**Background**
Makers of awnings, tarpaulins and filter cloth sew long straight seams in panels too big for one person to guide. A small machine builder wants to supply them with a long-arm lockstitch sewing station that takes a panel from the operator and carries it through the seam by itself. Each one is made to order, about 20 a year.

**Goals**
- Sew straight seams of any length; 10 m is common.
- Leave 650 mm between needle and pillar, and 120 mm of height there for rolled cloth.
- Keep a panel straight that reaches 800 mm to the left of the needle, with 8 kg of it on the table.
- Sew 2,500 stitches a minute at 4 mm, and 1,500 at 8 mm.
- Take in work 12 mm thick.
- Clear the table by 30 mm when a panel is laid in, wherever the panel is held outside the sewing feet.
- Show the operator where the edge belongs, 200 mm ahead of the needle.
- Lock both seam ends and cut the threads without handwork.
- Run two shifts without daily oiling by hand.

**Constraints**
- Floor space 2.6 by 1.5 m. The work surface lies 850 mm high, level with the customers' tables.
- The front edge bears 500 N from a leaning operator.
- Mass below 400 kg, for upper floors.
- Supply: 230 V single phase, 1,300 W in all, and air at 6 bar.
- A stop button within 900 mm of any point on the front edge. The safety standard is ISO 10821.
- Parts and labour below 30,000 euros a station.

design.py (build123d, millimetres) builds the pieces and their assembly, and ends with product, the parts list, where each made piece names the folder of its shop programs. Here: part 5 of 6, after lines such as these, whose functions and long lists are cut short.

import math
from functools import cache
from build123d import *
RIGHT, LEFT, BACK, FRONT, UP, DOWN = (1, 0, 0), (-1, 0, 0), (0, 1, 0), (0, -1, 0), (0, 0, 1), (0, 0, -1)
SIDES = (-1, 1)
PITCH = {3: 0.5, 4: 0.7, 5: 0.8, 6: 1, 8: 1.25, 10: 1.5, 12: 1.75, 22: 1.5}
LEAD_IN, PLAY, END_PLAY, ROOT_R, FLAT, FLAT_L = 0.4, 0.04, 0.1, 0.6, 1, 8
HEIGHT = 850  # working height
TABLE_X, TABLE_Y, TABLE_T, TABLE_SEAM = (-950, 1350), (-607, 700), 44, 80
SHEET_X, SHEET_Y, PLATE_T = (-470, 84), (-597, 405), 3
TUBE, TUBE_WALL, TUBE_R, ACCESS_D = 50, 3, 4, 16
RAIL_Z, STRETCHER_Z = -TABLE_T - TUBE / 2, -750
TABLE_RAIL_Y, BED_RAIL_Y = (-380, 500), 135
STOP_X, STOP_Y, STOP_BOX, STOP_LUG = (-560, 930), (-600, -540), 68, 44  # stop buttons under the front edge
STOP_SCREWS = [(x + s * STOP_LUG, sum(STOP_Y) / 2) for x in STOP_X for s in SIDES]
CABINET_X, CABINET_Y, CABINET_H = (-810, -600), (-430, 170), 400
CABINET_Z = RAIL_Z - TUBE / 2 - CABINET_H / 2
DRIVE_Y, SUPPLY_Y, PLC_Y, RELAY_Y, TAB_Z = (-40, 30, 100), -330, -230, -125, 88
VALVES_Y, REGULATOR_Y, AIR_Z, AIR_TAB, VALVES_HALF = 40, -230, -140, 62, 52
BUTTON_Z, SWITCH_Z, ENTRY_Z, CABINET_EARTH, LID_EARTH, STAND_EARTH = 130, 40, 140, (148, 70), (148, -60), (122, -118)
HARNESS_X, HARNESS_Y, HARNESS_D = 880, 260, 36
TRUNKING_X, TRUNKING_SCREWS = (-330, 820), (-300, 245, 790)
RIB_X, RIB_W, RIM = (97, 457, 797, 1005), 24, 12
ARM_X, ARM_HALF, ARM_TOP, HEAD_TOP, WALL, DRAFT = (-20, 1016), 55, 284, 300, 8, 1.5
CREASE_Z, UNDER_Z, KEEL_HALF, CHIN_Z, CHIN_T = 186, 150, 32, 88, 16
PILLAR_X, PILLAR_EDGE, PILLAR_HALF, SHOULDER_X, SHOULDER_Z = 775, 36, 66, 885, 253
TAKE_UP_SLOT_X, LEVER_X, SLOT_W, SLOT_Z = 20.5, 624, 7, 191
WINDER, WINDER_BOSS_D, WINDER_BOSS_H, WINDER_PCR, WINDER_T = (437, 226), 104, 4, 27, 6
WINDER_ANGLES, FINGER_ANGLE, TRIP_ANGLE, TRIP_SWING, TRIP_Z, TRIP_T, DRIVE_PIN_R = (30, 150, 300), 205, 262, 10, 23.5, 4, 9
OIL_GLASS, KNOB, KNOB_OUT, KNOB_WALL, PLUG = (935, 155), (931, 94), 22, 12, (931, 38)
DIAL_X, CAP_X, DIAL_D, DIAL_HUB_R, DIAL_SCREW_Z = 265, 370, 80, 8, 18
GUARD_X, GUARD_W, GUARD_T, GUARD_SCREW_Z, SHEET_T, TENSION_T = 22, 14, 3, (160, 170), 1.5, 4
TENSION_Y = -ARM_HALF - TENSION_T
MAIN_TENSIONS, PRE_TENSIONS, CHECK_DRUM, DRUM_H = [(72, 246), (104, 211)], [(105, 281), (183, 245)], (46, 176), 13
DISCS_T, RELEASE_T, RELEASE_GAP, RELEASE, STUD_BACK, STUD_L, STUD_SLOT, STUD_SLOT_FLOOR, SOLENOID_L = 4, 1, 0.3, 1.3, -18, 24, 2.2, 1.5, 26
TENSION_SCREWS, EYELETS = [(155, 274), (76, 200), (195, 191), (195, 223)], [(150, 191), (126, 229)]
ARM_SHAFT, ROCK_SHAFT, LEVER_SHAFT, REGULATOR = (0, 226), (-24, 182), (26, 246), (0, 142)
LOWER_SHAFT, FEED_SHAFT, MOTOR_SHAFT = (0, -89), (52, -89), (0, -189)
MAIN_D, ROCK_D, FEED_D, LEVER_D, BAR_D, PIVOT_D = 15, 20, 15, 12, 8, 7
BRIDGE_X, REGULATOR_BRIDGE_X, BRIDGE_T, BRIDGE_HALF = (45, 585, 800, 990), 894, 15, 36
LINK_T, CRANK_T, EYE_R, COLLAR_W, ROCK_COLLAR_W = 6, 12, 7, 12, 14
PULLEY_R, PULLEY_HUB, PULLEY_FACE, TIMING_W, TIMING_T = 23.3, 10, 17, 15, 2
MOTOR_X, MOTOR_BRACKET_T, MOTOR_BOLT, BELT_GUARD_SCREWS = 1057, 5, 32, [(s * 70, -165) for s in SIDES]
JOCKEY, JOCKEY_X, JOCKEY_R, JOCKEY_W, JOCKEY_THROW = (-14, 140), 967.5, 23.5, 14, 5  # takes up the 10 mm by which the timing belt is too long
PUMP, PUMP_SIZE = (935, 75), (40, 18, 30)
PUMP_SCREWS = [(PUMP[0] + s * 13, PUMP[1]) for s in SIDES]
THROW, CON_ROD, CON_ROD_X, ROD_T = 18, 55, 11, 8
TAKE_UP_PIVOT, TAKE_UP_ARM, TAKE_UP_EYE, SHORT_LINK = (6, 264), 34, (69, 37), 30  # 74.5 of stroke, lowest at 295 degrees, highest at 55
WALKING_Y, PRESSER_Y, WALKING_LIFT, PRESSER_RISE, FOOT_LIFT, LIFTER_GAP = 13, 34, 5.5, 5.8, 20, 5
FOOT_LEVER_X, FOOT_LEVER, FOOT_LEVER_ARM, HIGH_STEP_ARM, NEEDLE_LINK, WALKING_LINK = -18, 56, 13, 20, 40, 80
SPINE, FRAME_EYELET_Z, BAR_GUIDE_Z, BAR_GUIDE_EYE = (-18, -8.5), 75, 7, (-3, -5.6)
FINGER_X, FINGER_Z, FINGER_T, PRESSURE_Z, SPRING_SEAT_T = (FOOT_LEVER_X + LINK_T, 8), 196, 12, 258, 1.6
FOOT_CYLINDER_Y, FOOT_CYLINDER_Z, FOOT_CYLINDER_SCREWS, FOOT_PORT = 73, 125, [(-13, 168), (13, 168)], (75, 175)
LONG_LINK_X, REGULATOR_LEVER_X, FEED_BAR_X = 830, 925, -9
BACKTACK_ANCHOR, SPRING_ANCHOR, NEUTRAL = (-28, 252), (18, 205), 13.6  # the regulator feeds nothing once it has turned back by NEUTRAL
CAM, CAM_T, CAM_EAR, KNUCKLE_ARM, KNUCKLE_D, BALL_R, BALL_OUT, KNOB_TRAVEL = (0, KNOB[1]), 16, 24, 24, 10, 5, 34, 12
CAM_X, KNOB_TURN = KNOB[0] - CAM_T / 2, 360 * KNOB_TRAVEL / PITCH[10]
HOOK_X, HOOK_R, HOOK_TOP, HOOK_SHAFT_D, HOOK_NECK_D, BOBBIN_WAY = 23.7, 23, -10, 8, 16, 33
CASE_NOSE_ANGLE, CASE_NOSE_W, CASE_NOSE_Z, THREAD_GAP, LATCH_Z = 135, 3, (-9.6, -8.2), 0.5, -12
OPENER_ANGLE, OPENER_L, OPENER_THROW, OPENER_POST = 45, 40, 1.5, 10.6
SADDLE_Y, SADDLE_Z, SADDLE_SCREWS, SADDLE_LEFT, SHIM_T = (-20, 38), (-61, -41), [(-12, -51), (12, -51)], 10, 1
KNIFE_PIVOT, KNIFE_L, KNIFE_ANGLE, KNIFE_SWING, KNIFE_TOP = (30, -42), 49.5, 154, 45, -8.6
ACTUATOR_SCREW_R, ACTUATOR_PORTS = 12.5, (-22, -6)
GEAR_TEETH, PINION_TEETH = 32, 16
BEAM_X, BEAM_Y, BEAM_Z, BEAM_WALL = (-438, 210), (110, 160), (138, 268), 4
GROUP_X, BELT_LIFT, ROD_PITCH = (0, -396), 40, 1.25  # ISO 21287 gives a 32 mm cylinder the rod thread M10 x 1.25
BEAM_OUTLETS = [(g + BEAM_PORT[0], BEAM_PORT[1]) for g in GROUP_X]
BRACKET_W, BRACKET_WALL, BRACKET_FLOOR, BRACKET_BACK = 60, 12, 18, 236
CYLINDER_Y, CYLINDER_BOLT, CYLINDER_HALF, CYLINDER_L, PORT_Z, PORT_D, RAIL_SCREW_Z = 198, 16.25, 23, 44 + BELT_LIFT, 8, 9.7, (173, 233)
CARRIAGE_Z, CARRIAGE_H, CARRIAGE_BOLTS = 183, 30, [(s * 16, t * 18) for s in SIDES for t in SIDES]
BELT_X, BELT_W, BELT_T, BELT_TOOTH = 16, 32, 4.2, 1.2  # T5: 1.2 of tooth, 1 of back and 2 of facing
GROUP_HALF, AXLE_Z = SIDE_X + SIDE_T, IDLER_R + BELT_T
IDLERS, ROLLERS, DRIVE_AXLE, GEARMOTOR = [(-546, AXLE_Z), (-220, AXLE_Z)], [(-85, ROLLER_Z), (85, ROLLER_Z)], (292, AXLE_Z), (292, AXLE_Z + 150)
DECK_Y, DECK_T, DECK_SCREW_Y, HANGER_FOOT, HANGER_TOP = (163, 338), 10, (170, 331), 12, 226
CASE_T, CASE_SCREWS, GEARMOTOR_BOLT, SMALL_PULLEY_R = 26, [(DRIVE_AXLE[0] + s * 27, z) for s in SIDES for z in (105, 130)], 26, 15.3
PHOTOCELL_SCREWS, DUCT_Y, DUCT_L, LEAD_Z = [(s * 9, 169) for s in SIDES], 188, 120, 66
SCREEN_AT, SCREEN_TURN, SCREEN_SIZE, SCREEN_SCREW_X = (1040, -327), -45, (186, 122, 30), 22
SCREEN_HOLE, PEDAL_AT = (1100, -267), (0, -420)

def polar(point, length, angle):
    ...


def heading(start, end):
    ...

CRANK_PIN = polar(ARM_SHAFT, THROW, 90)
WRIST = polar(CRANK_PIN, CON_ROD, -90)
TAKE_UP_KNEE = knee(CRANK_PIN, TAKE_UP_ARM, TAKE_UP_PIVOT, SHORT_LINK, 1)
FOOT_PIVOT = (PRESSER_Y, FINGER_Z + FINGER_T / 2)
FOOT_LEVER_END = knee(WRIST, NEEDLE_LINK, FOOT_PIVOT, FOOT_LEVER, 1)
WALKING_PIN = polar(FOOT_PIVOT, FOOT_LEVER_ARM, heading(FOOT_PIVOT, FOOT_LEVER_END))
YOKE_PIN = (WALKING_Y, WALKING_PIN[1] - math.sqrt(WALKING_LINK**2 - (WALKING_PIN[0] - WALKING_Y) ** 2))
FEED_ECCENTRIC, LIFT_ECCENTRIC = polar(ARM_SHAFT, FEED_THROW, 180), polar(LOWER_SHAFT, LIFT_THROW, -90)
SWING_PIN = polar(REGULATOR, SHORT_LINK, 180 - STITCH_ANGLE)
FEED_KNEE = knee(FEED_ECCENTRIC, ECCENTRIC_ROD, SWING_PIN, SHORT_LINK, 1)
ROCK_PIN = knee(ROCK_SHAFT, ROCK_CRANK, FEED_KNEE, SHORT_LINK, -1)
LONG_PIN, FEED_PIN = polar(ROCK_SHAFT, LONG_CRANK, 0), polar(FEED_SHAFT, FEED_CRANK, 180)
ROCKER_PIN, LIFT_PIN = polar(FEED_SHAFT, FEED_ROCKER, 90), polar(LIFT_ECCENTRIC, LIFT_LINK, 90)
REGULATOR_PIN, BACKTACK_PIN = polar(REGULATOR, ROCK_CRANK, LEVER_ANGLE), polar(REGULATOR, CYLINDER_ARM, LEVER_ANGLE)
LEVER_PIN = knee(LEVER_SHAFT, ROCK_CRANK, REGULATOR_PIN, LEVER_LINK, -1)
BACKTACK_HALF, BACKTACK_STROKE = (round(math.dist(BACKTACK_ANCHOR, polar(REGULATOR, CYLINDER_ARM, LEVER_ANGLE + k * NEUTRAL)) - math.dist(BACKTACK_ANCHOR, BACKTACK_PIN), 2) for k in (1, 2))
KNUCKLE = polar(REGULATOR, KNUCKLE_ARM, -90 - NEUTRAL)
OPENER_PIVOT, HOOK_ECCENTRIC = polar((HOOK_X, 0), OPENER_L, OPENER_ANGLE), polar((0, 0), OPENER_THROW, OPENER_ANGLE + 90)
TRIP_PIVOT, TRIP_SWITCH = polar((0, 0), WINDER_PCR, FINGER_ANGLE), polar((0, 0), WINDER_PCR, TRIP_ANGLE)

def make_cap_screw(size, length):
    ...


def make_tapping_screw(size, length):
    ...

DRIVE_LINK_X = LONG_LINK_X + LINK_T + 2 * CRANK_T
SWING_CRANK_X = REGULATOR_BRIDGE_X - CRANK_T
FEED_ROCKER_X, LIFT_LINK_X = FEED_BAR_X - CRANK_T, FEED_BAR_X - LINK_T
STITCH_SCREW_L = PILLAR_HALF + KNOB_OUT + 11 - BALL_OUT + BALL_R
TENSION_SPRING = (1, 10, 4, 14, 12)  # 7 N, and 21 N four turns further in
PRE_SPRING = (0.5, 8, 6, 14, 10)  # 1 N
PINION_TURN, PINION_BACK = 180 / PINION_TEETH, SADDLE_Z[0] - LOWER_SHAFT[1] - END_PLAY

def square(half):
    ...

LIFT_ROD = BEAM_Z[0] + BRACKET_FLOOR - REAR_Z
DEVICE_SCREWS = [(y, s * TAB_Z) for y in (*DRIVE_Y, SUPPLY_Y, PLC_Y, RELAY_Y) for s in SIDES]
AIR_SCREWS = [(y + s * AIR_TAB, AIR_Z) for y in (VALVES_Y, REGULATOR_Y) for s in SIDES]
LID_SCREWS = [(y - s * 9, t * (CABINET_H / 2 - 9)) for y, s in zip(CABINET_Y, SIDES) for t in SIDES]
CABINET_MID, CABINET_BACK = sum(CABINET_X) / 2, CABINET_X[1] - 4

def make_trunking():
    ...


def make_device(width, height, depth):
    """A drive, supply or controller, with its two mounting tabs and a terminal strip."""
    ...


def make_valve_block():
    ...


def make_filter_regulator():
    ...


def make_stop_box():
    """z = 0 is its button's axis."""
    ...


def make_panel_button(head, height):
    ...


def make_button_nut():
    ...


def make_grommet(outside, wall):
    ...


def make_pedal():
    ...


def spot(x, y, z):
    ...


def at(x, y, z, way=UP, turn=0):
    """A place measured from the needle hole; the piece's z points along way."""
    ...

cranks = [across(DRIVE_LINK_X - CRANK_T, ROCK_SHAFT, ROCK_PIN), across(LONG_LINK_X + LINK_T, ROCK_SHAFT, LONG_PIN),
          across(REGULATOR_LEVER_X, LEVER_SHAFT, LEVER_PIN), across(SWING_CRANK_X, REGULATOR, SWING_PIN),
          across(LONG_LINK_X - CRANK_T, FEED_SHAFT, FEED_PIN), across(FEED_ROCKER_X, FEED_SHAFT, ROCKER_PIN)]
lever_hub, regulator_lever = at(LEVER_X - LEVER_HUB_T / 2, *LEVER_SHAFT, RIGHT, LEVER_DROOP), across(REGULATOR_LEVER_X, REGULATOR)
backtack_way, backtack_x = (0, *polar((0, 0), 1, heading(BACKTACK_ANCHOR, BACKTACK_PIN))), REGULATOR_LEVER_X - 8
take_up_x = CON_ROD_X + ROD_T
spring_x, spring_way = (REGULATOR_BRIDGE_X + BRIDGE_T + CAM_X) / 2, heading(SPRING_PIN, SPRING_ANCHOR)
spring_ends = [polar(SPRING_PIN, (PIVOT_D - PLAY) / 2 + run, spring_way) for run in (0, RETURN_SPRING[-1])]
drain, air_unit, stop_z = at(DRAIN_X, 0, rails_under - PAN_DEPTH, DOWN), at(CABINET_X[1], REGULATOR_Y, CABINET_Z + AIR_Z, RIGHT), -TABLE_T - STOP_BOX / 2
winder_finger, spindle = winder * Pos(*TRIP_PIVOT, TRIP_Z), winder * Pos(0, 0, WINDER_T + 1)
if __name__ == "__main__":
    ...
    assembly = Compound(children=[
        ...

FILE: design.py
        at(CABINET_BACK, PLC_Y, CABINET_Z, LEFT) * make_device(130, 100, 75),  # Controller-1
        at(CABINET_BACK, RELAY_Y, CABINET_Z, LEFT) * make_device(23, 100, 110),  # Safety relay-1
        *[at(CABINET_BACK - 4, y, CABINET_Z + z, LEFT) * make_cap_screw(4, 8) for y, z in DEVICE_SCREWS],  # Device screw
        at(CABINET_X[1], VALVES_Y, CABINET_Z + AIR_Z, RIGHT) * make_valve_block(),  # Valve block-1
        air_unit * make_filter_regulator(),  # Filter regulator-1
        *[at(CABINET_X[1] + 4, y, CABINET_Z + z, RIGHT) * make_cap_screw(4, 8) for y, z in AIR_SCREWS],  # Air unit screw
        at(CABINET_MID, CABINET_Y[0], CABINET_Z + BUTTON_Z, FRONT) * make_panel_button(40, 14),  # Stop button-1
        *[at(x, STOP_Y[0], stop_z, FRONT) * make_panel_button(40, 14) for x in STOP_X],  # Stop button
        *[at(x, 0, stop_z) * make_stop_box() for x in STOP_X],  # Stop box
        *[at(x, y, -TABLE_T - PLATE_T, DOWN) * make_tapping_screw(4.2, 19) for x, y in STOP_SCREWS],  # Stop box screw
        at(CABINET_MID, CABINET_Y[0], CABINET_Z + SWITCH_Z, FRONT) * make_panel_button(28, 20),  # Main switch-1
        *[at(CABINET_MID, CABINET_Y[0] + SHEET_T, CABINET_Z + z, BACK) * make_button_nut() for z in (BUTTON_Z, SWITCH_Z)],  # Button nut
        at(CABINET_MID, CABINET_Y[1], CABINET_Z + ENTRY_Z, BACK) * make_grommet(50, SHEET_T),  # Cabinet grommet-1
        at(CABINET_MID, CABINET_Y[1], CABINET_Z - ENTRY_Z, BACK) * make_grommet(13, SHEET_T),  # Cord grip-1
        *[at(HARNESS_X, BED_RAIL_Y + s * TUBE / 2, RAIL_Z, (0, s, 0)) * make_grommet(HARNESS_D, BEAM_WALL) for s in SIDES],  # Harness grommet
        *[at(x, BEAM_Y[1], z, BACK) * make_grommet(HARNESS_D, BEAM_WALL) for x, z in BEAM_OUTLETS],  # Harness grommet
        at(0, HARNESS_Y, RAIL_Z) * make_trunking(),  # Trunking-1
        *[at(x, HARNESS_Y, -TABLE_T - SHEET_T, DOWN) * make_tapping_screw(4.2, 19) for x in TRUNKING_SCREWS],  # Trunking screw
        at(*PEDAL_AT, -HEIGHT) * make_pedal(),  # Pedal-1
    ])

    def copies(piece, *numbers):
        return [f"{piece}-{n}" for n in numbers]

    def each(piece, count, batch=0):
        """count copies in a row; batch 1 is the next count of them."""
        return copies(piece, *range(batch * count + 1, (batch + 1) * count + 1))

    def first(*pieces, n=1):
        return [f"{piece}-{n}" for piece in pieces]

    def made(material, finish, *pieces, **more):
        return {p: {"folder": p.lower().replace(" ", "_").replace("-", "_"), "material": material, "finish": finish, **more} for p in pieces}

    def bought(name, *pieces, **more):
        return {p: {"bought": name, **more} for p in pieces}

    def thread(size, start, end, male=False, pitch=None):
        return {"male": male, "d": size, "pitch": pitch or PITCH[size], "from": start, "to": end}

    def hub_thread(size, bore, hub, z):
        return [thread(size, (-hub / 2, 0, z), (-bore / 2, 0, z))]

    WHITE, GREY, SILVER, ALUMINIUM = "#eeeeea paint", "#8b8b8a paint", "#c9cacc paint", "aluminium 6061-T6"
    pieces = {
        **made("mild steel S235", "light grey paint", "Table rail", "Bed rail", "Cross rail", "Leg", "Foot plate", "Motor bracket", "End guard", "Mast plate"),
        **made("mild steel S235", SILVER, "Beam"),
        **made("plywood", "#c6c4c0 paint", "Front board", "Rear board"),
        **made("acrylic", "white plastic", "Slide sheet"),
        **made("acrylic", "clear", "Nose cover"),
        **made("cast iron", WHITE, "Bed"),
        **made("cast iron", WHITE, "Arm", threads=[thread(12, (0, PRESSER_Y, ARM_TOP), (0, PRESSER_Y, ARM_TOP - 20)), thread(10, (KNOB[0], -PILLAR_HALF, KNOB[1]), (KNOB[0], KNOB_WALL - PILLAR_HALF, KNOB[1])),
                                                   *(thread(4, (x, -ARM_HALF, z), (x, WALL - ARM_HALF, z)) for x, z in EYELETS)]),
        **made(ALUMINIUM, WHITE, "Top cover", "Pillar cover"),

        **made("PA12", "#eeeeea plastic", "Face cover", "Top cap", "Blank plug", "Key housing"),
        **made("PA12", "#8b8b8a plastic", "Belt cover", "Belt guard", "Gear case", "Lever paddle", "Speed dial"),
        **made(ALUMINIUM, GREY, "Handwheel", "Knob collar", "Stitch knob"),
        **made(ALUMINIUM, "black paint", "Handwheel grip", "Laser clamp", "Screen foot"),
        **made(ALUMINIUM, "aluminium", "Bearing bridge", "Regulator bridge", "Bed hanger", "Hook saddle", "Beam block", "Cross plate",
               "Left hanger", "Right hanger", "Left side plate", "Right side plate", "Idler", "Axle spacer", "Drive case", "Winder spindle", "Mast", "Spool arm"),
        **made(ALUMINIUM, "aluminium", "Pre nut", "Knife holder"),
        **made(ALUMINIUM, "aluminium", "Main nut", threads=[thread(6, (0, 0, 0), (0, 0, 7))]),
        **made(ALUMINIUM, "aluminium", "Winder flange", threads=[thread(4, (*TRIP_PIVOT, 0), (*TRIP_PIVOT, WINDER_T))]),
        **made(ALUMINIUM, "aluminium", "Deck", threads=[thread(10, (0, CYLINDER_Y, 0), (0, CYLINDER_Y, DECK_T), pitch=ROD_PITCH)]),
        **made("aluminium 6063-T6", "aluminium", "Post", "Cantilever", "Laser rail"),
        **made("aluminium 7075-T6", "aluminium", "Con rod", "Take-up lever", "Presser finger", "Lift bracket"),
        **made("aluminium 7075-T6", "aluminium", "Needle frame", threads=[thread(4, (SPINE[0] + 2.5, FRAME_EYELET_Z, 0), (SPINE[0] + 8.5, FRAME_EYELET_Z, 0))]),
        **made("hardened shaft steel", "steel", "Arm shaft", "Lower shaft", "Rock shaft", "Feed shaft", "Lever shaft", "Regulator shaft", "Needle bar", "Walking bar", "Presser bar", "Lever rod"),
        **made("steel C45", "blackened steel", "Needle crank", "Rock crank", "Long crank", "Swing crank", "Feed crank", "Feed rocker", "Regulator lever", "Lever hub",
               "Feed eccentric", "Lift eccentric", "Take-up stud", "Knee pin", "Beam sleeve", "Lever crank", "Stitch cam", "Cam stud", "Jockey stud"),
        **made("case-hardening steel 16MnCr5", "steel", "Crank pin", "Needle clamp", "Feed dog", "Moving knife"),
        **made("phosphor bronze", "bronze", "Short link", "Lever link", "Long link", "Lift link", "Eccentric rod", "Feed bar", "Walking yoke", "Foot lever", "Needle link", "Walking link", "Case opener"),
        **made("stainless steel 303", "stainless steel", "Idler axle", "Drive shaft", "Roller stud", "Walking foot", "Presser foot", "Main disc", "Pre disc", "Needle plate", "Check drum"),
        **made("stainless steel 303", "stainless steel", "Thread eyelet", threads=[thread(4, (0, 0, -2), (0, 0, -8), True)]),
        **made("stainless steel 303", "stainless steel", "Finger post", threads=[thread(4, (0, 0, -1), (0, 0, -5.5), True)]),
        **made("stainless steel 303", "stainless steel", "Split stud", threads=[thread(6, (0, 0, 8), (0, 0, STUD_L), True)]),
        **made("phosphor bronze", GREY, "Pressure screw", threads=[thread(12, (0, 0, 0), (0, 0, 40), True)]),
        **made("stainless steel 304", "stainless steel", "Rear cover", "Waist cover", "Outer waist cover", "Bed plate", "Hook cover",
               "Oil pan", "Take-up guard", "Thread guide", "Thread arm", "Spool plate", "Winder finger", "Tension plate",
               "Left pan end", "Right pan end", "Drain boss", "Saddle shim", "Opener finger", "Finger guard", "Bar guide", "Head guide", "Slack guide", "Release washer"),
        **made("acetal (POM)", "black plastic", "Roller", "Pressure shoe"),
        **made("spring steel", "steel", "Presser spring", "Tension spring", "Pre spring", "Return spring"),
        **made("spring steel", "steel", "Fixed knife", "Check spring", flexible=True),
        **made("FR4", "green plastic", "Key board"),

        **bought("sewing servo motor 230 V 750 W 3000 rpm with encoder, 15 mm shaft", "Sewing motor", finish="black paint", grams=2900, threads=[thread(6, (*p, 0), (*p, 13)) for p in square(MOTOR_BOLT)]),
        **bought("sewing servo motor 230 V 750 W 3000 rpm with encoder, 15 mm shaft", "Sewing motor shaft", finish="steel", grams=100),
        **bought("AC servo motor 230 V 200 W with encoder and planetary gearbox 10:1", "Gearmotor", finish="black paint", grams=1700),
        **bought("AC servo motor 230 V 200 W with encoder and planetary gearbox 10:1", "Gearmotor shaft", finish="steel", grams=48),
        **bought("geared DC motor 25 mm 24 V 5 W 1500 rpm", "Winder motor", finish="steel", grams=80, threads=[thread(3, (s * 8.5, 0, 0), (s * 8.5, 0, -6)) for s in SIDES]),
        **bought("geared DC motor 25 mm 24 V 5 W 1500 rpm", "Winder motor shaft", finish="steel", grams=5),
        **bought("double vane air actuator size 15, stops set to 45 degrees", "Trimmer actuator", finish="aluminium", grams=60,
                 threads=[thread(3, (s * ACTUATOR_SCREW_R, 0, 0), (s * ACTUATOR_SCREW_R, 0, 6)) for s in SIDES]),
        **bought("double vane air actuator size 15, stops set to 45 degrees", "Actuator shaft", finish="steel", grams=5),
        **bought("air cylinder ISO 21287 32 x 40, long rod M10 x 1.25", "Lift cylinder", finish="aluminium", grams=310,
                 threads=[*(thread(6, (*p, 0), (*p, -12)) for p in square(CYLINDER_BOLT)), thread(PORT_D, (CYLINDER_HALF, 0, -PORT_Z), (CYLINDER_HALF - 7, 0, -PORT_Z), pitch=0.907)]),
        **bought("air cylinder ISO 21287 32 x 40, long rod M10 x 1.25", "Lift piston", finish="chrome", grams=120, threads=[thread(10, (0, 0, -LIFT_ROD), (0, 0, 19 - LIFT_ROD), True, ROD_PITCH)]),
        **bought("pilot-operated check valve G1/8 with throttle", "Check valve", finish="brass", grams=25, threads=[thread(PORT_D, (0, 0, 0), (0, 0, -6), True, 0.907)]),
        **bought("block air cylinder 20 x 25, spring return", "Foot cylinder", finish="aluminium", grams=110),
        **bought("block air cylinder 20 x 25, spring return", "Foot piston", finish="chrome", grams=30),
        **bought("tubular push solenoid 20 x 26, 24 V 12 W, 25% duty", "Release solenoid", finish="zinc steel", grams=50, threads=[thread(8, (0, 0, 0), (0, 0, 5), True)]),
        **bought("tubular push solenoid 20 x 26, 24 V 12 W, 25% duty", "Release plunger", finish="steel", grams=6),
        **bought("clip-on cylinder position sensor 24 V, analogue, 25 mm range", "Stitch sensor", finish="black plastic", grams=12),
        **bought("inductive proximity switch 24 V, smooth barrel 4 x 30", "Winder switch", finish="stainless steel", grams=3),
        **bought("metering oil pump 24 V 5 W with five outlets", "Oil pump", finish="aluminium", grams=80, threads=[thread(4, (x - PUMP[0], 0, 0), (x - PUMP[0], 0, 6)) for x, _ in PUMP_SCREWS]),
        **bought("waste oil bottle 100 ml, neck M12", "Oil bottle", finish="white plastic", material="HDPE", threads=[thread(12, (0, 0, 0), (0, 0, -8), True)]),
        **bought("cushioned cable clamp 31 mm with M4 boss", "Harness clamp", finish="black plastic", grams=12, threads=[thread(4, (0, 0, 0), (0, 0, 5))]),
        **bought("pivoted air cylinder 12 x 15, double acting", "Backtack cylinder", finish="stainless steel", grams=50),
        **bought("pivoted air cylinder 12 x 15, double acting", "Backtack piston", finish="chrome", grams=20),
        **bought("linear ball guide size 20", "Guide rail", finish="steel", grams=290),
        **bought("linear ball guide size 20", "Guide carriage", finish="steel", grams=300, threads=[thread(5, (x, CARRIAGE_H, z), (x, CARRIAGE_H - 7.5, z)) for x, z in CARRIAGE_BOLTS]),
        **bought("vertical-axis rotary hook size 32, with bobbin case, latch and ejector", "Hook", "Bobbin case", "Bobbin latch", finish="chrome", material="steel C45"),
        **bought("bobbin 32 x 11", "Bobbin", finish="aluminium", grams=5),
        **bought("flanged ceramic thread eyelet 2.5 x 4.5", "Ceramic eye", finish="white plastic", grams=0.3),
        **bought("sewing needle 134-35 Nm 130", "Needle", finish="chrome", grams=0.5),
        **bought("bevel gear module 1, 32 teeth, case hardened", "Bevel gear", finish="steel", grams=45, threads=[*hub_thread(4, MAIN_D, 25, 20), thread(4, (0, -12.5, 20), (0, -MAIN_D / 2, 20))]),
        **bought("bevel gear module 1, 16 teeth, case hardened", "Bevel pinion", finish="steel", grams=16, threads=hub_thread(4, HOOK_SHAFT_D, 16, PINION_BACK - 4)),
        **bought("timing pulley HTD 30-5M-15, bore 15", "Timing pulley", finish="aluminium", grams=95, threads=hub_thread(5, MAIN_D, 32, PULLEY_HUB / 2)),
        **bought("ball-detent safety clutch 4 Nm with flangeless pulley HTD 30-5M-15", "Safety clutch", finish="blackened steel", grams=300, threads=hub_thread(5, MAIN_D, 44, PULLEY_HUB / 2)),
        **bought("timing pulley T5, 36 teeth, flangeless, for 32 mm belt, bore 15", "Feed pulley", finish="aluminium", grams=215, threads=hub_thread(5, MAIN_D, 32, PULLEY_HUB / 2)),
        **bought("timing pulley HTD 20-5M-09, bore 12", "Small pulley", finish="aluminium", grams=30, threads=hub_thread(5, 12, 24, PULLEY_HUB / 2)),
        **bought("timing belt HTD 790-5M-15", "Timing belt", finish="black rubber", material="rubber", grams=45),
        **bought("timing belt HTD 980-5M-15", "Motor belt", finish="black rubber", material="rubber", grams=55),
        **bought("timing belt HTD 400-5M-09", "Drive belt", finish="black rubber", material="rubber", grams=14),
        **bought("timing belt 32 T5/1870, endless, with 2 mm rubber facing", "Feed belt", finish="#7a2228 plastic", material="rubber", grams=260),
        **bought("BEARING 6002", "Main bearing inner", "Main bearing outer"),
        **bought("BEARING 6001", "Belt bearing inner", "Belt bearing outer"),
        **bought("BEARING 6204", "Jockey inner", "Jockey outer"),
        **bought("needle roller bearing HK0808", "Crank bearing", finish="steel", grams=3),
        **bought("needle roller bearing HK0608", "Wrist bearing", finish="steel", grams=2),
        **bought("wrapped bronze bush 12 x 14 x 15", "Shaft bush", finish="bronze", material="phosphor bronze"),
        **bought("PTFE-lined bronze bush 20 x 23 x 15", "Rock bush", finish="bronze", material="phosphor bronze"),
        **bought("PTFE-lined bronze bush 15 x 17 x 15", "Feed bush", finish="bronze", material="phosphor bronze"),
        **bought("sintered bronze bush 8 x 10 x 12", "Bar bush", finish="bronze", material="sintered bronze"),
        **bought("sintered bronze bush 8 x 12 x 20", "Hook bush", finish="bronze", material="sintered bronze"),
        **bought("spacer ring 15 x 19 x 6", "Spacer ring", finish="steel", grams=5),
        **bought("shaft collar DIN 705 A 15", "Main collar", finish="steel", grams=28, threads=hub_thread(6, MAIN_D, 25, COLLAR_W / 2)),
        **bought("shaft collar DIN 705 A 20", "Rock collar", finish="steel", grams=53, threads=hub_thread(6, ROCK_D, 32, ROCK_COLLAR_W / 2)),
        **bought("shaft collar DIN 705 A 12", "Lever collar", finish="steel", grams=24, threads=hub_thread(6, LEVER_D, 22, COLLAR_W / 2)),
        **bought("blind rivet nut M5, flush head", "Rivet nut", finish="zinc steel", grams=2, threads=[thread(5, (0, 0, 0), (0, 0, 11))]),
        **bought("shoulder screw DIN 923 M5 x 6", "Pivot screw", "Finger screw", finish="steel", grams=5, threads=[thread(5, (0, 0, 0), (0, 0, -7), True)]),
        **bought("shoulder screw DIN 923 M5 x 16", "Eye screw", finish="steel", grams=8, threads=[thread(5, (0, 0, 0), (0, 0, -7), True)]),
        **bought("levelling foot M12, 60 mm", "Levelling foot", finish="zinc steel", grams=180, threads=[thread(12, (0, 0, 24), (0, 0, 75), True)]),
        **bought("rubber seat 24 x 4", "Rubber seat", finish="black rubber", material="rubber NBR"),
        **bought("steel spacer 8.4 x 12 x 4", "Seat sleeve", finish="zinc steel", grams=2),
        **bought("nylon spacer 3.2 x 6 x 3", "Board spacer", finish="white plastic", material="PA6"),
        **bought("oil reservoir with sight glass, 40 mm", "Oil glass", finish="#4b5468 plastic", grams=30),
        **bought("rotary encoder 24 V with detents", "Dial encoder", finish="steel", grams=20, threads=[thread(10, (0, 0, 0), (0, 0, 11), True, 0.75)]),
        **bought("rotary encoder 24 V with detents", "Dial shaft", finish="steel", grams=8),
        **bought("LED sewing lamp 24 V 1 W, self-adhesive", "Sewing lamp", finish="white plastic", grams=12),
        **bought("ribbed tube plug 130 x 50", "Beam cap", finish="grey plastic", material="HDPE"),
        **bought("reflex photocell 24 V 1 W", "Photocell", finish="black plastic", grams=50, threads=[thread(3, (*p, 0), (*p, -8)) for p in PHOTOCELL_SCREWS]),
        **bought("cable duct 10 x 10, self-adhesive", "Cable duct", finish="black plastic", material="PVC"),
        **bought("profile end cap 50 x 50 with ribbed pin", "Profile cap", finish="grey plastic", material="PA6"),
        **bought("slot nut 8 M6", "Slot nut", finish="zinc steel", grams=14, threads=[thread(6, (0, 0, 3), (0, 0, -5))]),
        **bought("line laser 24 V 1 W, class 2", "Line laser", finish="black paint", grams=90),
        **bought("cone of grey sewing thread", "Winder cone", finish="#8d8f98 plastic", grams=250, prop=True),
        **bought("cone of blue sewing thread", "Needle cone", finish="#2f62a8 plastic", grams=250, prop=True),
        **bought("touch panel 5 inch 24 V 6 W", "Touchscreen", finish="#a9a8a3 plastic", grams=600, threads=[thread(4, (s * SCREEN_SCREW_X, 0, 0), (s * SCREEN_SCREW_X, 0, 10)) for s in SIDES]),
        **bought("touch panel 5 inch 24 V 6 W", "Screen glass", finish="#5f708c plastic", grams=25),
        **bought("steel enclosure 600 x 400 x 210 with mounting plate", "Cabinet", finish="light grey paint", grams=11000,
                 threads=[thread(4, (CABINET_BACK, *p), (CABINET_X[1], *p)) for p in (*DEVICE_SCREWS, *AIR_SCREWS, CABINET_EARTH)]
                 + [thread(5, (CABINET_X[0], *p), (CABINET_X[0] + 6, *p)) for p in LID_SCREWS]),
        **bought("steel enclosure 600 x 400 x 210 with mounting plate", "Cabinet lid", finish="light grey paint", grams=2800),
        **bought("servo drive 230 V 750 W with safe torque off", "Servo drive", finish="dark grey plastic", grams=1200),
        **bought("power supply 230 V to 24 V 120 W with fuse", "Power supply", finish="aluminium", grams=600),
        **bought("PLC 24 V, 24 inputs, 2 analogue inputs, 24 outputs", "Controller", finish="grey plastic", grams=500),
        **bought("safety relay 24 V, two channels", "Safety relay", finish="yellow plastic", grams=200),
        **bought("valve block 24 V, two 5/2 and three 5/3 valves", "Valve block", finish="aluminium", grams=450),
        **bought("filter regulator R1/4 6 bar with gauge and 24 V dump valve", "Filter regulator", finish="grey plastic", grams=350),
        **bought("one-hole enclosure 68 x 68 x 60 with cord grip", "Stop box", finish="yellow plastic", grams=100, threads=[thread(22, (0, STOP_Y[0], 0), (0, STOP_Y[0] + 5, 0))]),
        **bought("emergency stop button 22 mm, two contacts", "Stop button", finish="red plastic", grams=70, threads=[thread(22, (0, 0, 0), (0, 0, -44), True)]),
        **bought("main switch 230 V 10 A with circuit breaker", "Main switch", finish="black plastic", grams=90, threads=[thread(22, (0, 0, 0), (0, 0, -44), True)]),
        **bought("lock nut M22 x 1.5", "Button nut", finish="black plastic", material="PA6", threads=[thread(22, (0, 0, 0), (0, 0, 5))]),
        **bought("cable trunking 50 x 50", "Trunking", finish="grey plastic", material="PVC"),
        **bought("serrated earth lug M4", "Earth lug", finish="brass", material="brass C260"),
        **bought("grommet 50", "Cabinet grommet", finish="black rubber", material="rubber"),
        **bought("grommet 36", "Harness grommet", finish="black rubber", material="rubber"),
        **bought("grommet 13", "Pan grommet", finish="black rubber", material="rubber NBR"),
        **bought("strain relief grommet 13", "Cord grip", finish="black rubber", material="rubber"),
        **bought("electronic foot pedal 24 V", "Pedal", finish="black paint", grams=1800),
        **bought("ORING 10x2", "Friction ring"),
        **bought("ORING 4x1", "Bobbin ring"),
        **bought("ORING 7x2.5", "Finger ring"),
        **bought("ISO2338 2x6", "Drive pin"),
        **bought("ISO2338 3x16", "Bridge dowel"),
        **bought("ISO2338 3x28", "Finger stop"),
        **bought("ISO2338 5x16", "Hanger dowel"),
        **bought("ISO2338 8x24", "Pillar dowel"),
        **bought("ISO4035 M10x1.25", "Rod nut"),
        **bought("ISO4035 M10x0.75", "Dial nut"),
        **bought("ISO4035 M12", "Foot nut"),
        **bought("ISO7089 M8", "Spring seat"),
        **bought("ROD M4x25", "Tension stud"),
        **bought("ROD M8x120", "Spool pin"),
        **bought("ball-end adjusting screw M10 x 70, hardened", "Stitch screw", finish="blackened steel", grams=38, threads=[thread(10, (0, 0, 0), (0, 0, BALL_R - STITCH_SCREW_L), True)]),
        **bought("TAPPING 6.3x32", "Table screw"),
        **bought("TAPPING 4.2x19", "Trunking screw", "Stop box screw"),
        **bought("TAPPING 4.2x32", "Screen foot screw"),
        **bought("ISO4026 M3x3", "Needle screw"),
        **bought("ISO4026 M3x5", "Spindle screw", "Dial screw"),
        **bought("INSERT M3x4", "Dial insert"),
        **bought("ISO4026 M4x4", "Bar screw"),
        **bought("ISO4026 M4x5", "Crank pin screw", "Gear screw", "Knife screw"),
        **bought("ISO4026 M5x5", "Block screw"),
        **bought("ISO4026 M5x6", "Small pulley screw"),
        **bought("ISO4026 M5x8", "Pulley screw"),
        **bought("ISO4026 M6x6", "Main collar screw", "Rock collar screw", "Lever collar screw", "Laser screw"),
        **bought("ISO4026 M6x8", "Hub screw", "Crank screw", "Spool arm screw"),
        **bought("ISO4762 M3x16", "Photocell screw"),
        **bought("ISO4762 M3x25", "Actuator screw"),
        **bought("ISO4762 M4x6", "Earth screw"),
        **bought("ISO4762 M4x8", "Device screw", "Air unit screw", "Belt guard screw"),
        **bought("ISO4762 M4x10", "Cover screw", "Gear case screw"),
        **bought("ISO4762 M4x12", "Dog screw"),
        **bought("ISO4762 M4x20", "Holder screw"),
        **bought("ISO4762 M4x35", "Foot cylinder screw", "Case screw"),
        **bought("ISO4762 M5x16", "Gearmotor screw"),
        **bought("ISO4762 M5x20", "Bridge screw", "Rail screw", "Carriage screw", "Cam stud screw"),
        **bought("ISO4762 M5x25", "Stud screw", "Cross screw"),
        **bought("ISO4762 M5x35", "Deck screw"),
        **bought("ISO4762 M6x16", "Motor screw"),
        **bought("ISO4762 M6x20", "Clamp screw"),
        **bought("ISO4762 M6x25", "Hanger screw", "Saddle screw", "Cylinder screw"),
        **bought("ISO4762 M8x55", "Pillar screw"),
        **bought("ISO4762 M8x20", "Bed screw"),
        **bought("ISO4762 M8x90", "Post screw"),
        **bought("ISO4762 M8x65", "Beam screw"),
        **bought("ISO4762 M10x70", "Mast screw"),
        **bought("ISO7380 M3x6", "Guide screw", "Pan screw", "Opener screw", "Leaf screw"),
        **bought("ISO7380 M3x8", "Guard screw", "Arm cover screw", "Plug screw"),
        **bought("ISO7380 M3x16", "Key screw"),
        **bought("ISO7380 M4x10", "Tension plate screw"),
        **bought("ISO7380 M4x12", "Wall screw"),
        **bought("ISO7380 M4x16", "Winder screw", "Drum screw"),
        **bought("ISO7380 M4x20", "Riser screw"),
        **bought("ISO7380 M5x8", "Lid screw"),
        **bought("ISO7380 M5x16", "Cabinet screw"),
        **bought("ISO7380 M5x20", "Roller screw"),
        **bought("ISO7380 M6x12", "Thread arm screw"),
        **bought("ISO7380 M6x20", "Axle screw"),
        **bought("ISO7380 M8x20", "Profile screw", "Jockey screw"),
        **bought("ISO7380 M8x60", "Bracket screw"),
        **bought("ISO10642 M3x8", "Plate screw"),
        **bought("ISO10642 M3x10", "Shoe screw"),
        **bought("ISO10642 M3x14", "Winder motor screw"),
        **bought("ISO10642 M4x16", "Screen screw"),
        **bought("ISO10642 M5x25", "Top cover screw"),
    }

    def hinge(body, on, x, centre, axis=RIGHT, **more):
        return {"name": body, "type": "hinge", "on": on, "moves": body, "at": spot(x, *centre), "axis": axis, **more}

    def slide(body, on, x, centre, travel, axis=UP, **more):
        return {**hinge(body, on, x, centre, axis, range=travel, **more), "type": "slide"}

    def pin(one, other, x, centre):
        return {"between": [one, other], "at": spot(x, *centre), "axis": RIGHT}

    def put(way, travel, *names):
        return {"put": [n for item in names for n in ([item] if isinstance(item, str) else item)], "from": way, "travel": travel}

    def from_behind(way, travel, names):
        """For screws between the two belt groups."""
        return {"put": names, "path": [[travel * v for v in way], [0, 200, 0]]}

    def in_turn(way, travel, *names):
        return [put(way, travel, n) for n in names]

    def aside(name, way, travel, *steps):
        """Builds a group on the bench, then puts it in."""
        return [{"group": name, "steps": list(steps)}, put(way, travel, "@" + name)]

    def radial(place, way=LEFT):
        return [round(v, 4) for v in (place * Pos(*way)).position - place.position]

    def wound(*names):
        """An endless belt is slipped over the free ends of its shafts"""
        return [{"put": [n], "in_place": "wound"} for n in names]

    bodies = {
        "frame": ["Bed-1"],
        "motor": ["Sewing motor shaft-1", "Timing pulley-3", "Pulley screw-3"],
        "arm shaft": [*first("Arm shaft", "Needle crank", "Crank pin", "Crank pin screw", "Feed eccentric", "Handwheel", "Handwheel grip", "Spacer ring", "Main collar", "Main collar screw"),
                      *each("Hub screw", 4), *each("Timing pulley", 2), *each("Pulley screw", 2), *each("Main bearing inner", 4)],
        "lower shaft": [*first("Lower shaft", "Lift eccentric", "Safety clutch", "Bevel gear", "Gear screw"), "Gear screw-3", "Hub screw-5", "Pulley screw-4", *each("Main bearing inner", 4, 1),
                        *copies("Spacer ring", 2, 3), *copies("Main collar", 2, 3), *copies("Main collar screw", 2, 3)],
        "hook": ["Hook-1", "Bevel pinion-1", "Gear screw-2"],
        "opener": first("Case opener", "Opener finger", "Opener screw"), "bobbin latch": ["Bobbin latch-1"], "jockey": ["Jockey outer-1"],
        "con rod": first("Con rod", "Crank bearing", "Wrist bearing"),
        "stitch feed": [*first("Rock shaft", "Needle frame", "Rock crank", "Long crank"), *each("Bar bush", 4), *copies("Crank screw", 1, 2, 9), *copies("Pivot screw", 3, 4),
                        *each("Rock collar", 2), *each("Rock collar screw", 2), "Thread eyelet-3"],
        "needle bar": [*first("Needle bar", "Needle", "Needle screw", "Needle clamp", "Bar guide"), "Block screw-2", "Pivot screw-14"],
        "walking foot": [*first("Walking bar", "Walking yoke", "Walking foot"), *each("Bar screw", 2), "Pivot screw-15"],
        "foot lift": [*first("Presser bar", "Presser foot", "Presser finger", "Finger guard"), "Bar screw-3", "Block screw-3", "Pivot screw-11"], "lifter": ["Foot piston-1"],
        "foot lever": ["Foot lever-1", *copies("Pivot screw", 12, 13)], "needle link": ["Needle link-1"], "walking link": ["Walking link-1"],
        "take-up": ["Take-up lever-1", "Ceramic eye-1", "Crank bearing-2", "Pivot screw-2"],
        "take-up link": ["Short link-1"], "drive link": ["Short link-2"], "swing link": ["Short link-3"],
        "eccentric rod": first("Eccentric rod", "Knee pin"),
        "regulator": [*first("Regulator shaft", "Swing crank", "Regulator lever"), *copies("Crank screw", 4, 8), *copies("Pivot screw", 5, 6), "Eye screw-2", "Lever collar-3", "Lever collar screw-3"],
        "stitch cam": ["Stitch cam-1", "Eye screw-4"],
        "stitch lever": [*first("Lever shaft", "Lever hub", "Lever rod", "Lever paddle", "Block screw"), "Lever crank-1", *copies("Crank screw", 3, 7), "Pivot screw-7",
                         *each("Lever collar", 2), *each("Lever collar screw", 2)],
        "lever link": ["Lever link-1"], "long link": ["Long link-1"], "lift link": ["Lift link-1"],
        "backtack barrel": first("Backtack cylinder", "Stitch sensor"), "backtack": ["Backtack piston-1"],
        "feed shaft": [*first("Feed shaft", "Feed crank", "Feed rocker"), *copies("Crank screw", 5, 6, 10), *copies("Pivot screw", 8, 9), *copies("Main collar", 4, 5), *copies("Main collar screw", 4, 5)],
        "feed bar": ["Feed bar-1", "Feed dog-1", *each("Dog screw", 2), "Pivot screw-10"],
        "trimmer": first("Actuator shaft", "Moving knife", "Knife screw"),
        "winder": [*first("Winder motor shaft", "Winder spindle", "Spindle screw", "Bobbin ring", "Drive pin"), "Bobbin-2"], "winder trip": ["Winder finger-1"],
        "stitch length": first("Stitch screw", "Stitch knob"),
        "speed dial": first("Dial shaft", "Speed dial", "Dial insert", "Dial screw"),
    }
    joints = [
        hinge("arm shaft", "frame", BRIDGE_X[0], ARM_SHAFT, after={"foot lift": PRESSER_RISE, "backtack": 0}), hinge("motor", "frame", MOTOR_X, MOTOR_SHAFT),
        hinge("lower shaft", "frame", RIB_X[0], LOWER_SHAFT), hinge("hook", "frame", HOOK_X, (0, SADDLE_Z[1]), UP),
        hinge("con rod", "arm shaft", CON_ROD_X, CRANK_PIN), hinge("stitch feed", "frame", BRIDGE_X[0], ROCK_SHAFT),
        slide("needle bar", "stitch feed", 0, WRIST, [-2 * THROW - END_PLAY, END_PLAY]), slide("walking foot", "stitch feed", 0, YOKE_PIN, [-WALKING_LIFT - 1, FOOT_LIFT - WALKING_LIFT + 0.5]),
        slide("foot lift", "frame", 0, (PRESSER_Y, CHIN_Z), [0, FOOT_LIFT]), hinge("foot lever", "foot lift", FOOT_LEVER_X, FOOT_PIVOT),
        hinge("needle link", "needle bar", FOOT_LEVER_X, WRIST), hinge("walking link", "foot lever", FOOT_LEVER_X, WALKING_PIN),
        hinge("take-up", "arm shaft", take_up_x, CRANK_PIN), hinge("take-up link", "frame", take_up_x, TAKE_UP_PIVOT),
        hinge("eccentric rod", "arm shaft", DRIVE_LINK_X + LINK_T, FEED_ECCENTRIC), hinge("regulator", "frame", REGULATOR_BRIDGE_X, REGULATOR),
        hinge("swing link", "regulator", SWING_CRANK_X, SWING_PIN), hinge("drive link", "stitch feed", DRIVE_LINK_X, ROCK_PIN),
        hinge("stitch lever", "frame", LEVER_X, LEVER_SHAFT), hinge("lever link", "regulator", REGULATOR_LEVER_X + CRANK_T, REGULATOR_PIN),
        hinge("backtack barrel", "frame", backtack_x, BACKTACK_ANCHOR), slide("backtack", "backtack barrel", backtack_x, BACKTACK_PIN, [0, BACKTACK_STROKE], backtack_way),
        hinge("long link", "stitch feed", LONG_LINK_X, LONG_PIN), hinge("feed shaft", "frame", RIB_X[0], FEED_SHAFT),
        hinge("feed bar", "feed shaft", FEED_BAR_X, ROCKER_PIN), hinge("lift link", "lower shaft", LIFT_LINK_X, LIFT_ECCENTRIC),
        hinge("trimmer", "frame", KNIFE_PIVOT[0], (KNIFE_PIVOT[1], KNIFE_TOP), DOWN, range=[0, KNIFE_SWING]),
        hinge("winder", "frame", WINDER[0], (-ARM_HALF, WINDER[1]), FRONT),
        hinge("speed dial", "frame", DIAL_X, (0, HEAD_TOP), UP, holds_by=first("Dial encoder", "Dial shaft")),
        slide("lifter", "frame", 0, (FOOT_CYLINDER_Y, FOOT_CYLINDER_Z), [0, LIFTER_GAP + FOOT_LIFT], after={"foot lift": FOOT_LIFT}),
        hinge("stitch cam", "frame", CAM_X, CAM), hinge("jockey", "frame", JOCKEY_X, JOCKEY), hinge("opener", "frame", OPENER_PIVOT[0], (OPENER_PIVOT[1], SADDLE_Z[1]), UP),
        hinge("bobbin latch", "frame", HOOK_X, (0, LATCH_Z), FRONT, range=[0, 90], holds_by=first("Bobbin case", "Bobbin latch")),
        hinge("winder trip", "frame", WINDER[0] + TRIP_PIVOT[0], (winder_finger.position.Y, WINDER[1] + TRIP_PIVOT[1]), BACK, range=[0, TRIP_SWING], holds_by=first("Finger ring", "Winder finger")),
        {**hinge("stitch length", "frame", KNOB[0], (-PILLAR_HALF, KNOB[1]), BACK, range=[0, KNOB_TURN], after={"backtack": BACKTACK_HALF}, holds_by=first("Friction ring", "Stitch screw")),
         "type": "screw", "pitch": PITCH[10]},
    ]
    loops = [
        pin("con rod", "needle bar", CON_ROD_X, WRIST), pin("take-up", "take-up link", take_up_x, TAKE_UP_KNEE),
        pin("eccentric rod", "swing link", SWING_CRANK_X - LINK_T, FEED_KNEE), pin("eccentric rod", "drive link", DRIVE_LINK_X + LINK_T, FEED_KNEE),
        pin("long link", "feed shaft", LONG_LINK_X, FEED_PIN), pin("lift link", "feed bar", FEED_BAR_X, LIFT_PIN),
        pin("lever link", "stitch lever", REGULATOR_LEVER_X + CRANK_T, LEVER_PIN), pin("backtack", "regulator", backtack_x, BACKTACK_PIN),
        pin("needle link", "foot lever", FOOT_LEVER_X, FOOT_LEVER_END), pin("walking link", "walking foot", FOOT_LEVER_X, YOKE_PIN),
        {**pin("stitch cam", "regulator", KNOB[0], KNUCKLE), "type": "slot", "along": (0, *polar((0, 0), 1, heading(CAM, KNUCKLE)))},
        {**pin("opener", "hook", HOOK_X + HOOK_ECCENTRIC[0], (HOOK_ECCENTRIC[1], SADDLE_Z[1] + LINK_T / 2)), "axis": UP, "type": "slot", "along": (*polar((0, 0), 1, OPENER_ANGLE), 0)},
    ]
    couples = [
        {"follows": "motor", "drive": "arm shaft", "between": copies("Timing pulley", 3, 2), "belt": "Motor belt-1"},
        {"follows": "lower shaft", "drive": "arm shaft", "between": ["Safety clutch-1", "Timing pulley-1"], "belt": "Timing belt-1"},
        {"follows": "jockey", "drive": "arm shaft", "between": ["Jockey outer-1", "Timing pulley-1"], "belt": "Timing belt-1", "crossed": True},
        {"follows": "hook", "drive": "lower shaft", "ratio": -GEAR_TEETH / PINION_TEETH, "between": ["Bevel pinion-1", "Bevel gear-1"]},
    ]
    drives = [  # air at 6 bar; the controller allows 3,000 rpm up to 4 mm stitches, and 1,800 at the longest stitch or the high step; it limits the belts to 4 Nm and 0.27 m/s
        {"joint": "arm shaft", "by": first("Sewing motor", "Sewing motor shaft"), "rated": 2.4, "peak": 7.1, "speed": 18000},
        {"joint": "lifter", "by": first("Foot cylinder", "Foot piston"), "rated": 170, "peak": 180, "speed": 200},
        {"joint": "backtack", "by": first("Backtack cylinder", "Backtack piston"), "rated": 55, "peak": 65, "speed": 300},
        {"joint": "trimmer", "by": first("Trimmer actuator", "Actuator shaft"), "rated": 0.7, "peak": 0.8, "speed": 1000},
        {"joint": "winder", "by": first("Winder motor", "Winder motor shaft"), "rated": 0.025, "peak": 0.08, "speed": 9000},
    ]
    followers = []
    springs = [
        {"copy": "Presser spring-1", "from": ["foot lift", spot(0, PRESSER_Y, FINGER_Z + FINGER_T)], "to": ["frame", spot(0, PRESSER_Y, PRESSURE_Z - SPRING_SEAT_T)]},
        {"copy": "Return spring-1", "from": ["stitch cam", spot(spring_x, *spring_ends[0])], "to": ["frame", spot(spring_x, *spring_ends[1])]},
        *({"copy": f"Pre spring-{n}", "from": ["frame", spot(x, TENSION_Y - DISCS_T, z)], "to": ["frame", spot(x, TENSION_Y - DISCS_T - PRE_SPRING[-1], z)]} for n, (x, z) in enumerate(PRE_TENSIONS, 1)),
    ]
    for n, (x, z) in enumerate(MAIN_TENSIONS, 1):
        release, washer, seat_y = f"release {n}", f"tension {n}", TENSION_Y - DISCS_T - RELEASE_T
        bodies[release], bodies[washer] = [f"Release plunger-{n}"], [f"Release washer-{n}"]
        joints += [slide(release, "frame", x, (TENSION_Y, z), [0, RELEASE], FRONT), slide(washer, "frame", x, (seat_y, z), [0, RELEASE - RELEASE_GAP], FRONT)]
        drives.append({"joint": release, "by": first("Release solenoid", "Release plunger", n=n), "rated": 25, "peak": 30, "speed": 100})
        followers.append({"joint": washer, "between": first("Release washer", "Release plunger", n=n), "toward": -1})
        springs.append({"copy": f"Tension spring-{n}", "from": [washer, spot(x, seat_y, z)], "to": ["frame", spot(x, seat_y - TENSION_SPRING[-1], z)]})
    bush_seats = [*each("Bearing bridge", 3), *copies("Bearing bridge", 2, 3), "Regulator bridge-1", "Regulator bridge-1", *each("Bed hanger", 3)]
    # Inner rings are a push fit with retaining compound, plugs and caps hold by their ribs, and grommets by their lips
    pressed = [
        *zip(each("Main bearing outer", 8), each("Bearing bridge", 4) + each("Bed hanger", 4)), *zip(each("Main bearing inner", 8), ["Arm shaft-1"] * 4 + ["Lower shaft-1"] * 4),
        *zip(each("Rock bush", 3) + each("Shaft bush", 4) + each("Feed bush", 3), bush_seats), *zip(each("Bar bush", 5), ["Needle frame-1"] * 4 + ["Arm-1"]), first("Hook bush", "Hook saddle"),
        first("Crank bearing", "Con rod"), first("Wrist bearing", "Con rod"), ("Crank bearing-2", "Take-up lever-1"), first("Knee pin", "Eccentric rod"),
        *((dowel, "Bed-1") for dowel in each("Pillar dowel", 2) + each("Hanger dowel", 6)), *((stud, "Tension plate-1") for stud in each("Split stud", 2)),
        *((dowel, holder) for k, holder in enumerate([*each("Bearing bridge", 3), "Regulator bridge-1"]) for dowel in each("Bridge dowel", 2, k)),
        first("Jockey inner", "Jockey stud"), first("Drive pin", "Winder spindle"), first("Finger stop", "Winder flange"),
        ("Bobbin-2", "Bobbin ring-1"), first("Bobbin ring", "Winder spindle"), first("Pan grommet", "Left pan end"), first("Dial insert", "Speed dial"),
        *((cap, "Beam-1") for cap in each("Beam cap", 2)), *zip(each("Profile cap", 3), ["Laser rail-1", "Laser rail-1", "Post-1"]),
        first("Cabinet grommet", "Cabinet"), first("Cord grip", "Cabinet"), *zip(each("Harness grommet", 4), ["Bed rail-2"] * 2 + ["Beam-1"] * 2),
    ]
    welded = [
        *((rail, cross) for rail in each("Table rail", 2) + each("Bed rail", 2) for cross in copies("Cross rail", 1, 3)),
        *((cross, post) for k in (0, 1) for cross in each("Cross rail", 2, k) for post in each("Leg", 2, k)),
        *(("Table rail-3", post) for post in copies("Leg", 2, 4)), *zip(each("Foot plate", 4), each("Leg", 4)),
        *((plate, rail) for plate in first("Motor bracket", "End guard") for rail in each("Bed rail", 2)),
        *((part, "Oil pan-1") for part in first("Left pan end", "Right pan end", "Drain boss")),
    ]
    glued = [first("Slide sheet", "Front board"), first("Slide sheet", "Rear board"), first("Lever paddle", "Lever rod"), first("Knob collar", "Arm"), first("Oil glass", "Arm"),
             first("Top cap", "Top cover"), first("Sewing lamp", "Face cover"), first("Screen glass", "Touchscreen"),
             first("Ceramic eye", "Take-up lever"), first("Bar guide", "Needle bar"), first("Finger guard", "Presser foot"), first("Winder switch", "Winder flange")]
    pivot_seats = [*first("Take-up stud", "Take-up lever", "Rock crank", "Long crank", "Swing crank", "Regulator lever"), "Lever crank-1",
                   *first("Feed crank", "Feed rocker", "Feed bar", "Presser finger", "Foot lever", "Foot lever", "Needle clamp", "Walking yoke", "Hook saddle")]
    # Threadlocker; the set screws on the shafts get it too and aren't listed
    glued += [*zip(each("Pivot screw", 16), pivot_seats), *zip(each("Eye screw", 5), first("Regulator bridge", "Regulator lever", "Cam stud", "Stitch cam", "Regulator bridge")),
              first("Stitch knob", "Stitch screw"), first("Finger screw", "Finger post"), first("Finger post", "Winder flange"), ("Thread eyelet-3", "Needle frame-1"), ("Leaf screw-2", "Knife holder-1"),
              *((stud, holder) for piece, count, holder in (("Spool pin", 2, "Spool arm-1"), ("Tension stud", 2, "Tension plate-1"), ("Bed screw", 6, "Bed-1")) for stud in each(piece, count))]
    crimped = list(zip(each("Rivet nut", 4), ["Table rail-1", "Bed rail-2"] * 2))

    # The two belt groups are alike but for their waist covers: g counts the groups, a the four arms
    lift_steps, belt_steps = [], []

    for g, (name, x) in enumerate(zip(("inner", "outer"), GROUP_X)):
        lift, belts, motor, n = f"{name} lift", f"{name} belts", f"{name} motor", g + 1
        drive_rings = (17 + 2 * g, 18 + 2 * g)
        waists = (each("Waist cover", 2), ["Outer waist cover-1"])[g]
        bodies[lift] = [
            *first("Lift piston", "Rod nut", "Guide carriage", "Cross plate", "Left hanger", "Right hanger", "Deck", "Photocell", "Left side plate", "Right side plate",
                   "Nose cover", "Rear cover", "Drive belt", "Drive case", "Gearmotor", n=n),
            *(c for count, kinds in ((2, ("Photocell screw", "Cable duct", "Idler axle", "Feed belt")), (14, ("Arm cover screw",)), (8, ("Shoe screw", "Belt bearing inner")),
                                     (4, ("Carriage screw", "Cross screw", "Deck screw", "Axle spacer", "Axle screw", "Roller stud", "Roller screw", "Pressure shoe", "Case screw", "Gearmotor screw")))
              for kind in kinds for c in each(kind, count, g)),
            *waists, *copies("Belt bearing outer", *drive_rings), *first("Earth lug", "Earth screw", n=4 + g)]
        bodies[belts] = [f"Drive shaft-{n}", *each("Feed pulley", 2, g), *each("Pulley screw", 2, 2 + g), *first("Small pulley", "Small pulley screw", n=2 * g + 1), *copies("Belt bearing inner", *drive_rings)]
        bodies[motor] = [f"Gearmotor shaft-{n}", *first("Small pulley", "Small pulley screw", n=2 * g + 2)]
        joints += [slide(lift, "frame", x, (BRACKET_BACK + 10, CARRIAGE_Z), [0, BELT_LIFT]), hinge(belts, lift, x, DRIVE_AXLE), hinge(motor, lift, x + GROUP_HALF + CASE_T, GEARMOTOR)]
        couples.append({"follows": motor, "drive": belts, "between": each("Small pulley", 2, g)[::-1], "belt": f"Drive belt-{n}"})
        drives += [{"joint": lift, "by": first("Lift cylinder", "Lift piston", n=n), "rated": 370, "peak": 415, "speed": 100},
                   {"joint": belts, "by": first("Gearmotor", "Gearmotor shaft", n=n), "rated": 4, "peak": 4, "speed": 540}]
        lift_steps += aside(lift, BACK, 120, {"put": [f"Lift bracket-{n}"]}, put(UP, 200, first("Lift cylinder", "Lift piston", n=n)), put(DOWN, 30, each("Cylinder screw", 4, g)),
                            put(RIGHT, 20, f"Check valve-{n}"), put(DOWN, 30, f"Rod nut-{n}"), put(BACK, 30, f"Guide rail-{n}"), put(BACK, 30, each("Rail screw", 2, g)), put(UP, 140, f"Guide carriage-{n}"),
                            *in_turn(BACK, 30, f"Cross plate-{n}", each("Carriage screw", 4, g))) + in_turn(FRONT, 70, each("Beam sleeve", 4, g), each("Bracket screw", 4, g))
        axles, sides = [], []
        for k, (hand, out) in enumerate((("Left", LEFT), ("Right", RIGHT))):
            a, inward = 2 * g + k, (RIGHT, LEFT)[k]
            plate, ring = f"{hand} side plate-{n}", drive_rings[k]
            pressed += [(f"Belt bearing outer-{ring}", plate), (f"Belt bearing inner-{ring}", f"Drive shaft-{n}")]
            glued.append((f"Cable duct-{a + 1}", f"{hand} hanger-{n}"))
            for i in (0, 1):
                w = 2 * a + i
                bodies[f"idler {w + 1}"], bodies[f"roller {w + 1}"] = [f"Idler-{w + 1}", *each("Belt bearing outer", 2, w)], [f"Roller-{w + 1}"]
                pressed += [(c, f"Idler-{w + 1}") for c in each("Belt bearing outer", 2, w)] + [(c, f"Idler axle-{2 * g + i + 1}") for c in each("Belt bearing inner", 2, w)]
                for wheel, centre in (("Idler", IDLERS[i]), ("Roller", ROLLERS[i])):
                    joints.append(hinge(f"{wheel.lower()} {w + 1}", lift, x + out[0] * (BELT_X + BELT_W / 2), centre))
                    couples.append({"follows": f"{wheel.lower()} {w + 1}", "drive": belts, "between": [f"{wheel}-{w + 1}", f"Feed pulley-{a + 1}"], "belt": f"Feed belt-{a + 1}", "crossed": wheel == "Roller"})
                axles.append([*aside(f"idler {w + 1}", out, 60, {"put": [f"Idler-{w + 1}"]},
                                     *(put(way, 20, first("Belt bearing inner", "Belt bearing outer", n=2 * w + j + 1)) for j, way in enumerate((inward, out)))),
                              put(out, 20, f"Axle spacer-{w + 1}")])
            sides.append([{"put": [plate]}, put(inward, 20, first("Belt bearing inner", "Belt bearing outer", n=ring)),
                          *in_turn(inward, 50, each("Pressure shoe", 2, a), each("Shoe screw", 4, a), each("Roller", 2, a), each("Roller stud", 2, a)), put(out, 30, each("Roller screw", 2, a))])
            belt_steps += [put(out, 30, f"{hand} hanger-{n}"), from_behind(out, 36, each("Cross screw", 2, a)), put(out, 30, f"Cable duct-{a + 1}")]
        left_half = [*sides[0], *(step for i in (0, 1) for step in aside(f"{name} axle {i + 1}", RIGHT, 30, {"put": [f"Idler axle-{2 * g + i + 1}"]}, *axles[i], *axles[2 + i])),
                     put(LEFT, 30, each("Axle screw", 2, 2 * g)),
                     *aside(belts, RIGHT, 30, {"put": [f"Drive shaft-{n}"]}, put(LEFT, 80, f"Feed pulley-{2 * g + 1}"), put(RIGHT, 100, f"Feed pulley-{2 * g + 2}"), put(BACK, 20, each("Pulley screw", 2, 2 + g))),
                     *wound(*each("Feed belt", 2, g))]
        belt_steps += [
            *aside(f"{name} deck", DOWN, 20, {"put": [f"Deck-{n}"]}, put(DOWN, 20, f"Photocell-{n}"), put(UP, 25, each("Photocell screw", 2, g))),
            *aside(f"{name} left arm", LEFT, 160, *left_half), *aside(f"{name} right arm", RIGHT, 60, *sides[1]),
            put(RIGHT, 30, each("Axle screw", 2, 2 * g + 1)), put(UP, 40, each("Deck screw", 4, g)),
            put(RIGHT, 30, f"Small pulley-{2 * g + 1}"), put(BACK, 20, f"Small pulley screw-{2 * g + 1}"), put(RIGHT, 40, f"Drive case-{n}"),
            *aside(motor, RIGHT, 40, {"put": first("Gearmotor", "Gearmotor shaft", n=n)}, put(LEFT, 30, f"Small pulley-{2 * g + 2}"), put(BACK, 20, f"Small pulley screw-{2 * g + 2}")),
            from_behind(RIGHT, 200, each("Gearmotor screw", 4, g)),
            *wound(f"Drive belt-{n}"),  # it comes in the case, and is hooked over the lower pulley before the case is drawn up in its slots
            put(RIGHT, 40, each("Case screw", 4, g)), *in_turn(UP, 20, *first("Earth lug", "Earth screw", n=4 + g)),
            put(LEFT, 140, first("Nose cover", "Rear cover", n=n)), *(put(way, 140, cover) for way, cover in zip((LEFT, RIGHT), waists)), put(UP, 15, each("Arm cover screw", 14, g)),
        ]

    def fitted(holder, bearing=None, *sleeves):
        """A bridge or hanger with its bearing and bushes pressed in."""
        return [{"put": [holder]}, *([put(LEFT, 20, first("Main bearing inner", "Main bearing outer", n=bearing))] if bearing else []), *([put(LEFT, 25, sleeves)] if sleeves else [])]

    def tighten(piece, numbers, places, way=LEFT):
        return [put(radial(place, way), 12, name) for name, place in zip(copies(piece, *numbers), places)]

    shaft_steps = [
        {"put": ["Arm shaft-1"]},
        *aside("bridge 2", LEFT, 600, *fitted("Bearing bridge-2", 2, "Rock bush-2", "Shaft bush-1")), put(LEFT, 900, "Rock shaft-1"), put(RIGHT, 60, "Lever shaft-1"),
        put(LEFT, 620, "Lever collar-1"), put(RIGHT, 560, "Lever collar-2"), put(UP, 12, each("Lever collar screw", 2)),
        put(RIGHT, 540, "Lever hub-1"), *tighten("Crank screw", [7], [lever_hub], RIGHT),
        *aside("bridge 3", RIGHT, 360, *fitted("Bearing bridge-3", 3, "Rock bush-3", "Shaft bush-2")),
        *aside("long link", RIGHT, 340, {"put": ["Long crank-1"]}, *in_turn(LEFT, 20, "Long link-1", "Pivot screw-4")),
        *in_turn(RIGHT, 320, "Rock crank-1", "Short link-2", "Pivot screw-3", "Feed eccentric-1"), *tighten("Crank screw", (1, 2), cranks), put(FRONT, 20, "Hub screw-4"),
        *aside("eccentric rod", RIGHT, 300, {"put": ["Eccentric rod-1"]}, put(RIGHT, 25, "Knee pin-1")),
        *aside("regulator", RIGHT, 290, *fitted("Regulator bridge-1", None, "Shaft bush-3", "Shaft bush-4"), *in_turn(LEFT, 60, "Regulator shaft-1", "Swing crank-1", "Short link-3", "Pivot screw-5"),
               put(RIGHT, 40, "Lever collar-3"), put(BACK, 12, "Lever collar screw-3"), *tighten("Crank screw", [4], cranks[3:]),
               *aside("backtack", RIGHT, 40, {"put": ["Regulator lever-1"]}, *in_turn(LEFT, 30, first("Backtack cylinder", "Backtack piston"), "Eye screw-2"), put(BACK, 15, "Stitch sensor-1")),
               put(BACK, 12, "Crank screw-8"), *in_turn(RIGHT, 40, "Cam stud-1", "Stitch cam-1", copies("Eye screw", 1, 3, 5)), put(LEFT, 30, "Cam stud screw-1", "Eye screw-4"),
               put(BACK, 30, "Return spring-1")),
        *in_turn(RIGHT, 230, "Lever crank-1", "Lever link-1", copies("Pivot screw", 6, 7), "Timing pulley-1"), *tighten("Crank screw", [3], cranks[2:]), put(FRONT, 20, "Pulley screw-1"),
        *in_turn(LEFT, 100, "Main collar-1", "Spacer ring-1", "Rock collar-2"), put(FRONT, 12, "Main collar screw-1"), *aside("bridge 1", LEFT, 80, *fitted("Bearing bridge-1", 1, "Rock bush-1")),
        put(LEFT, 60, "Rock collar-1"), put(DOWN, 12, each("Rock collar screw", 2)),
        put(LEFT, 60, "Needle crank-1"), put(DOWN, 30, "Hub screw-1"),
        *aside("crank pin", LEFT, 60, {"put": ["Crank pin-1"]}, *aside("con rod", RIGHT, 40, {"put": ["Con rod-1"]}, put(RIGHT, 15, "Crank bearing-1", "Wrist bearing-1")),
               *aside("take-up", RIGHT, 40, {"put": ["Take-up lever-1"]}, put(RIGHT, 15, "Crank bearing-2", "Ceramic eye-1"))),
        put(UP, 12, "Crank pin screw-1"), put(LEFT, 60, "Take-up stud-1"), put(RIGHT, 30, "Stud screw-1"), *in_turn(LEFT, 30, "Short link-1", each("Pivot screw", 2)),
    ]
    needle_steps = [
        {"put": ["Needle frame-1"]}, put(DOWN, 20, each("Bar bush", 2)), put(UP, 20, each("Bar bush", 2, 1)),
        *in_turn(BACK, 40, "Needle clamp-1", "Walking yoke-1"), put(UP, 240, "Needle bar-1", "Walking bar-1"),
        put(LEFT, 20, "Block screw-2"), put(FRONT, 15, "Thread eyelet-3"), *in_turn(DOWN, 30, "Bar guide-1", "Needle-1", "Walking foot-1"), put(LEFT, 8, "Needle screw-1"), put(BACK, 10, each("Bar screw", 2)),
    ]
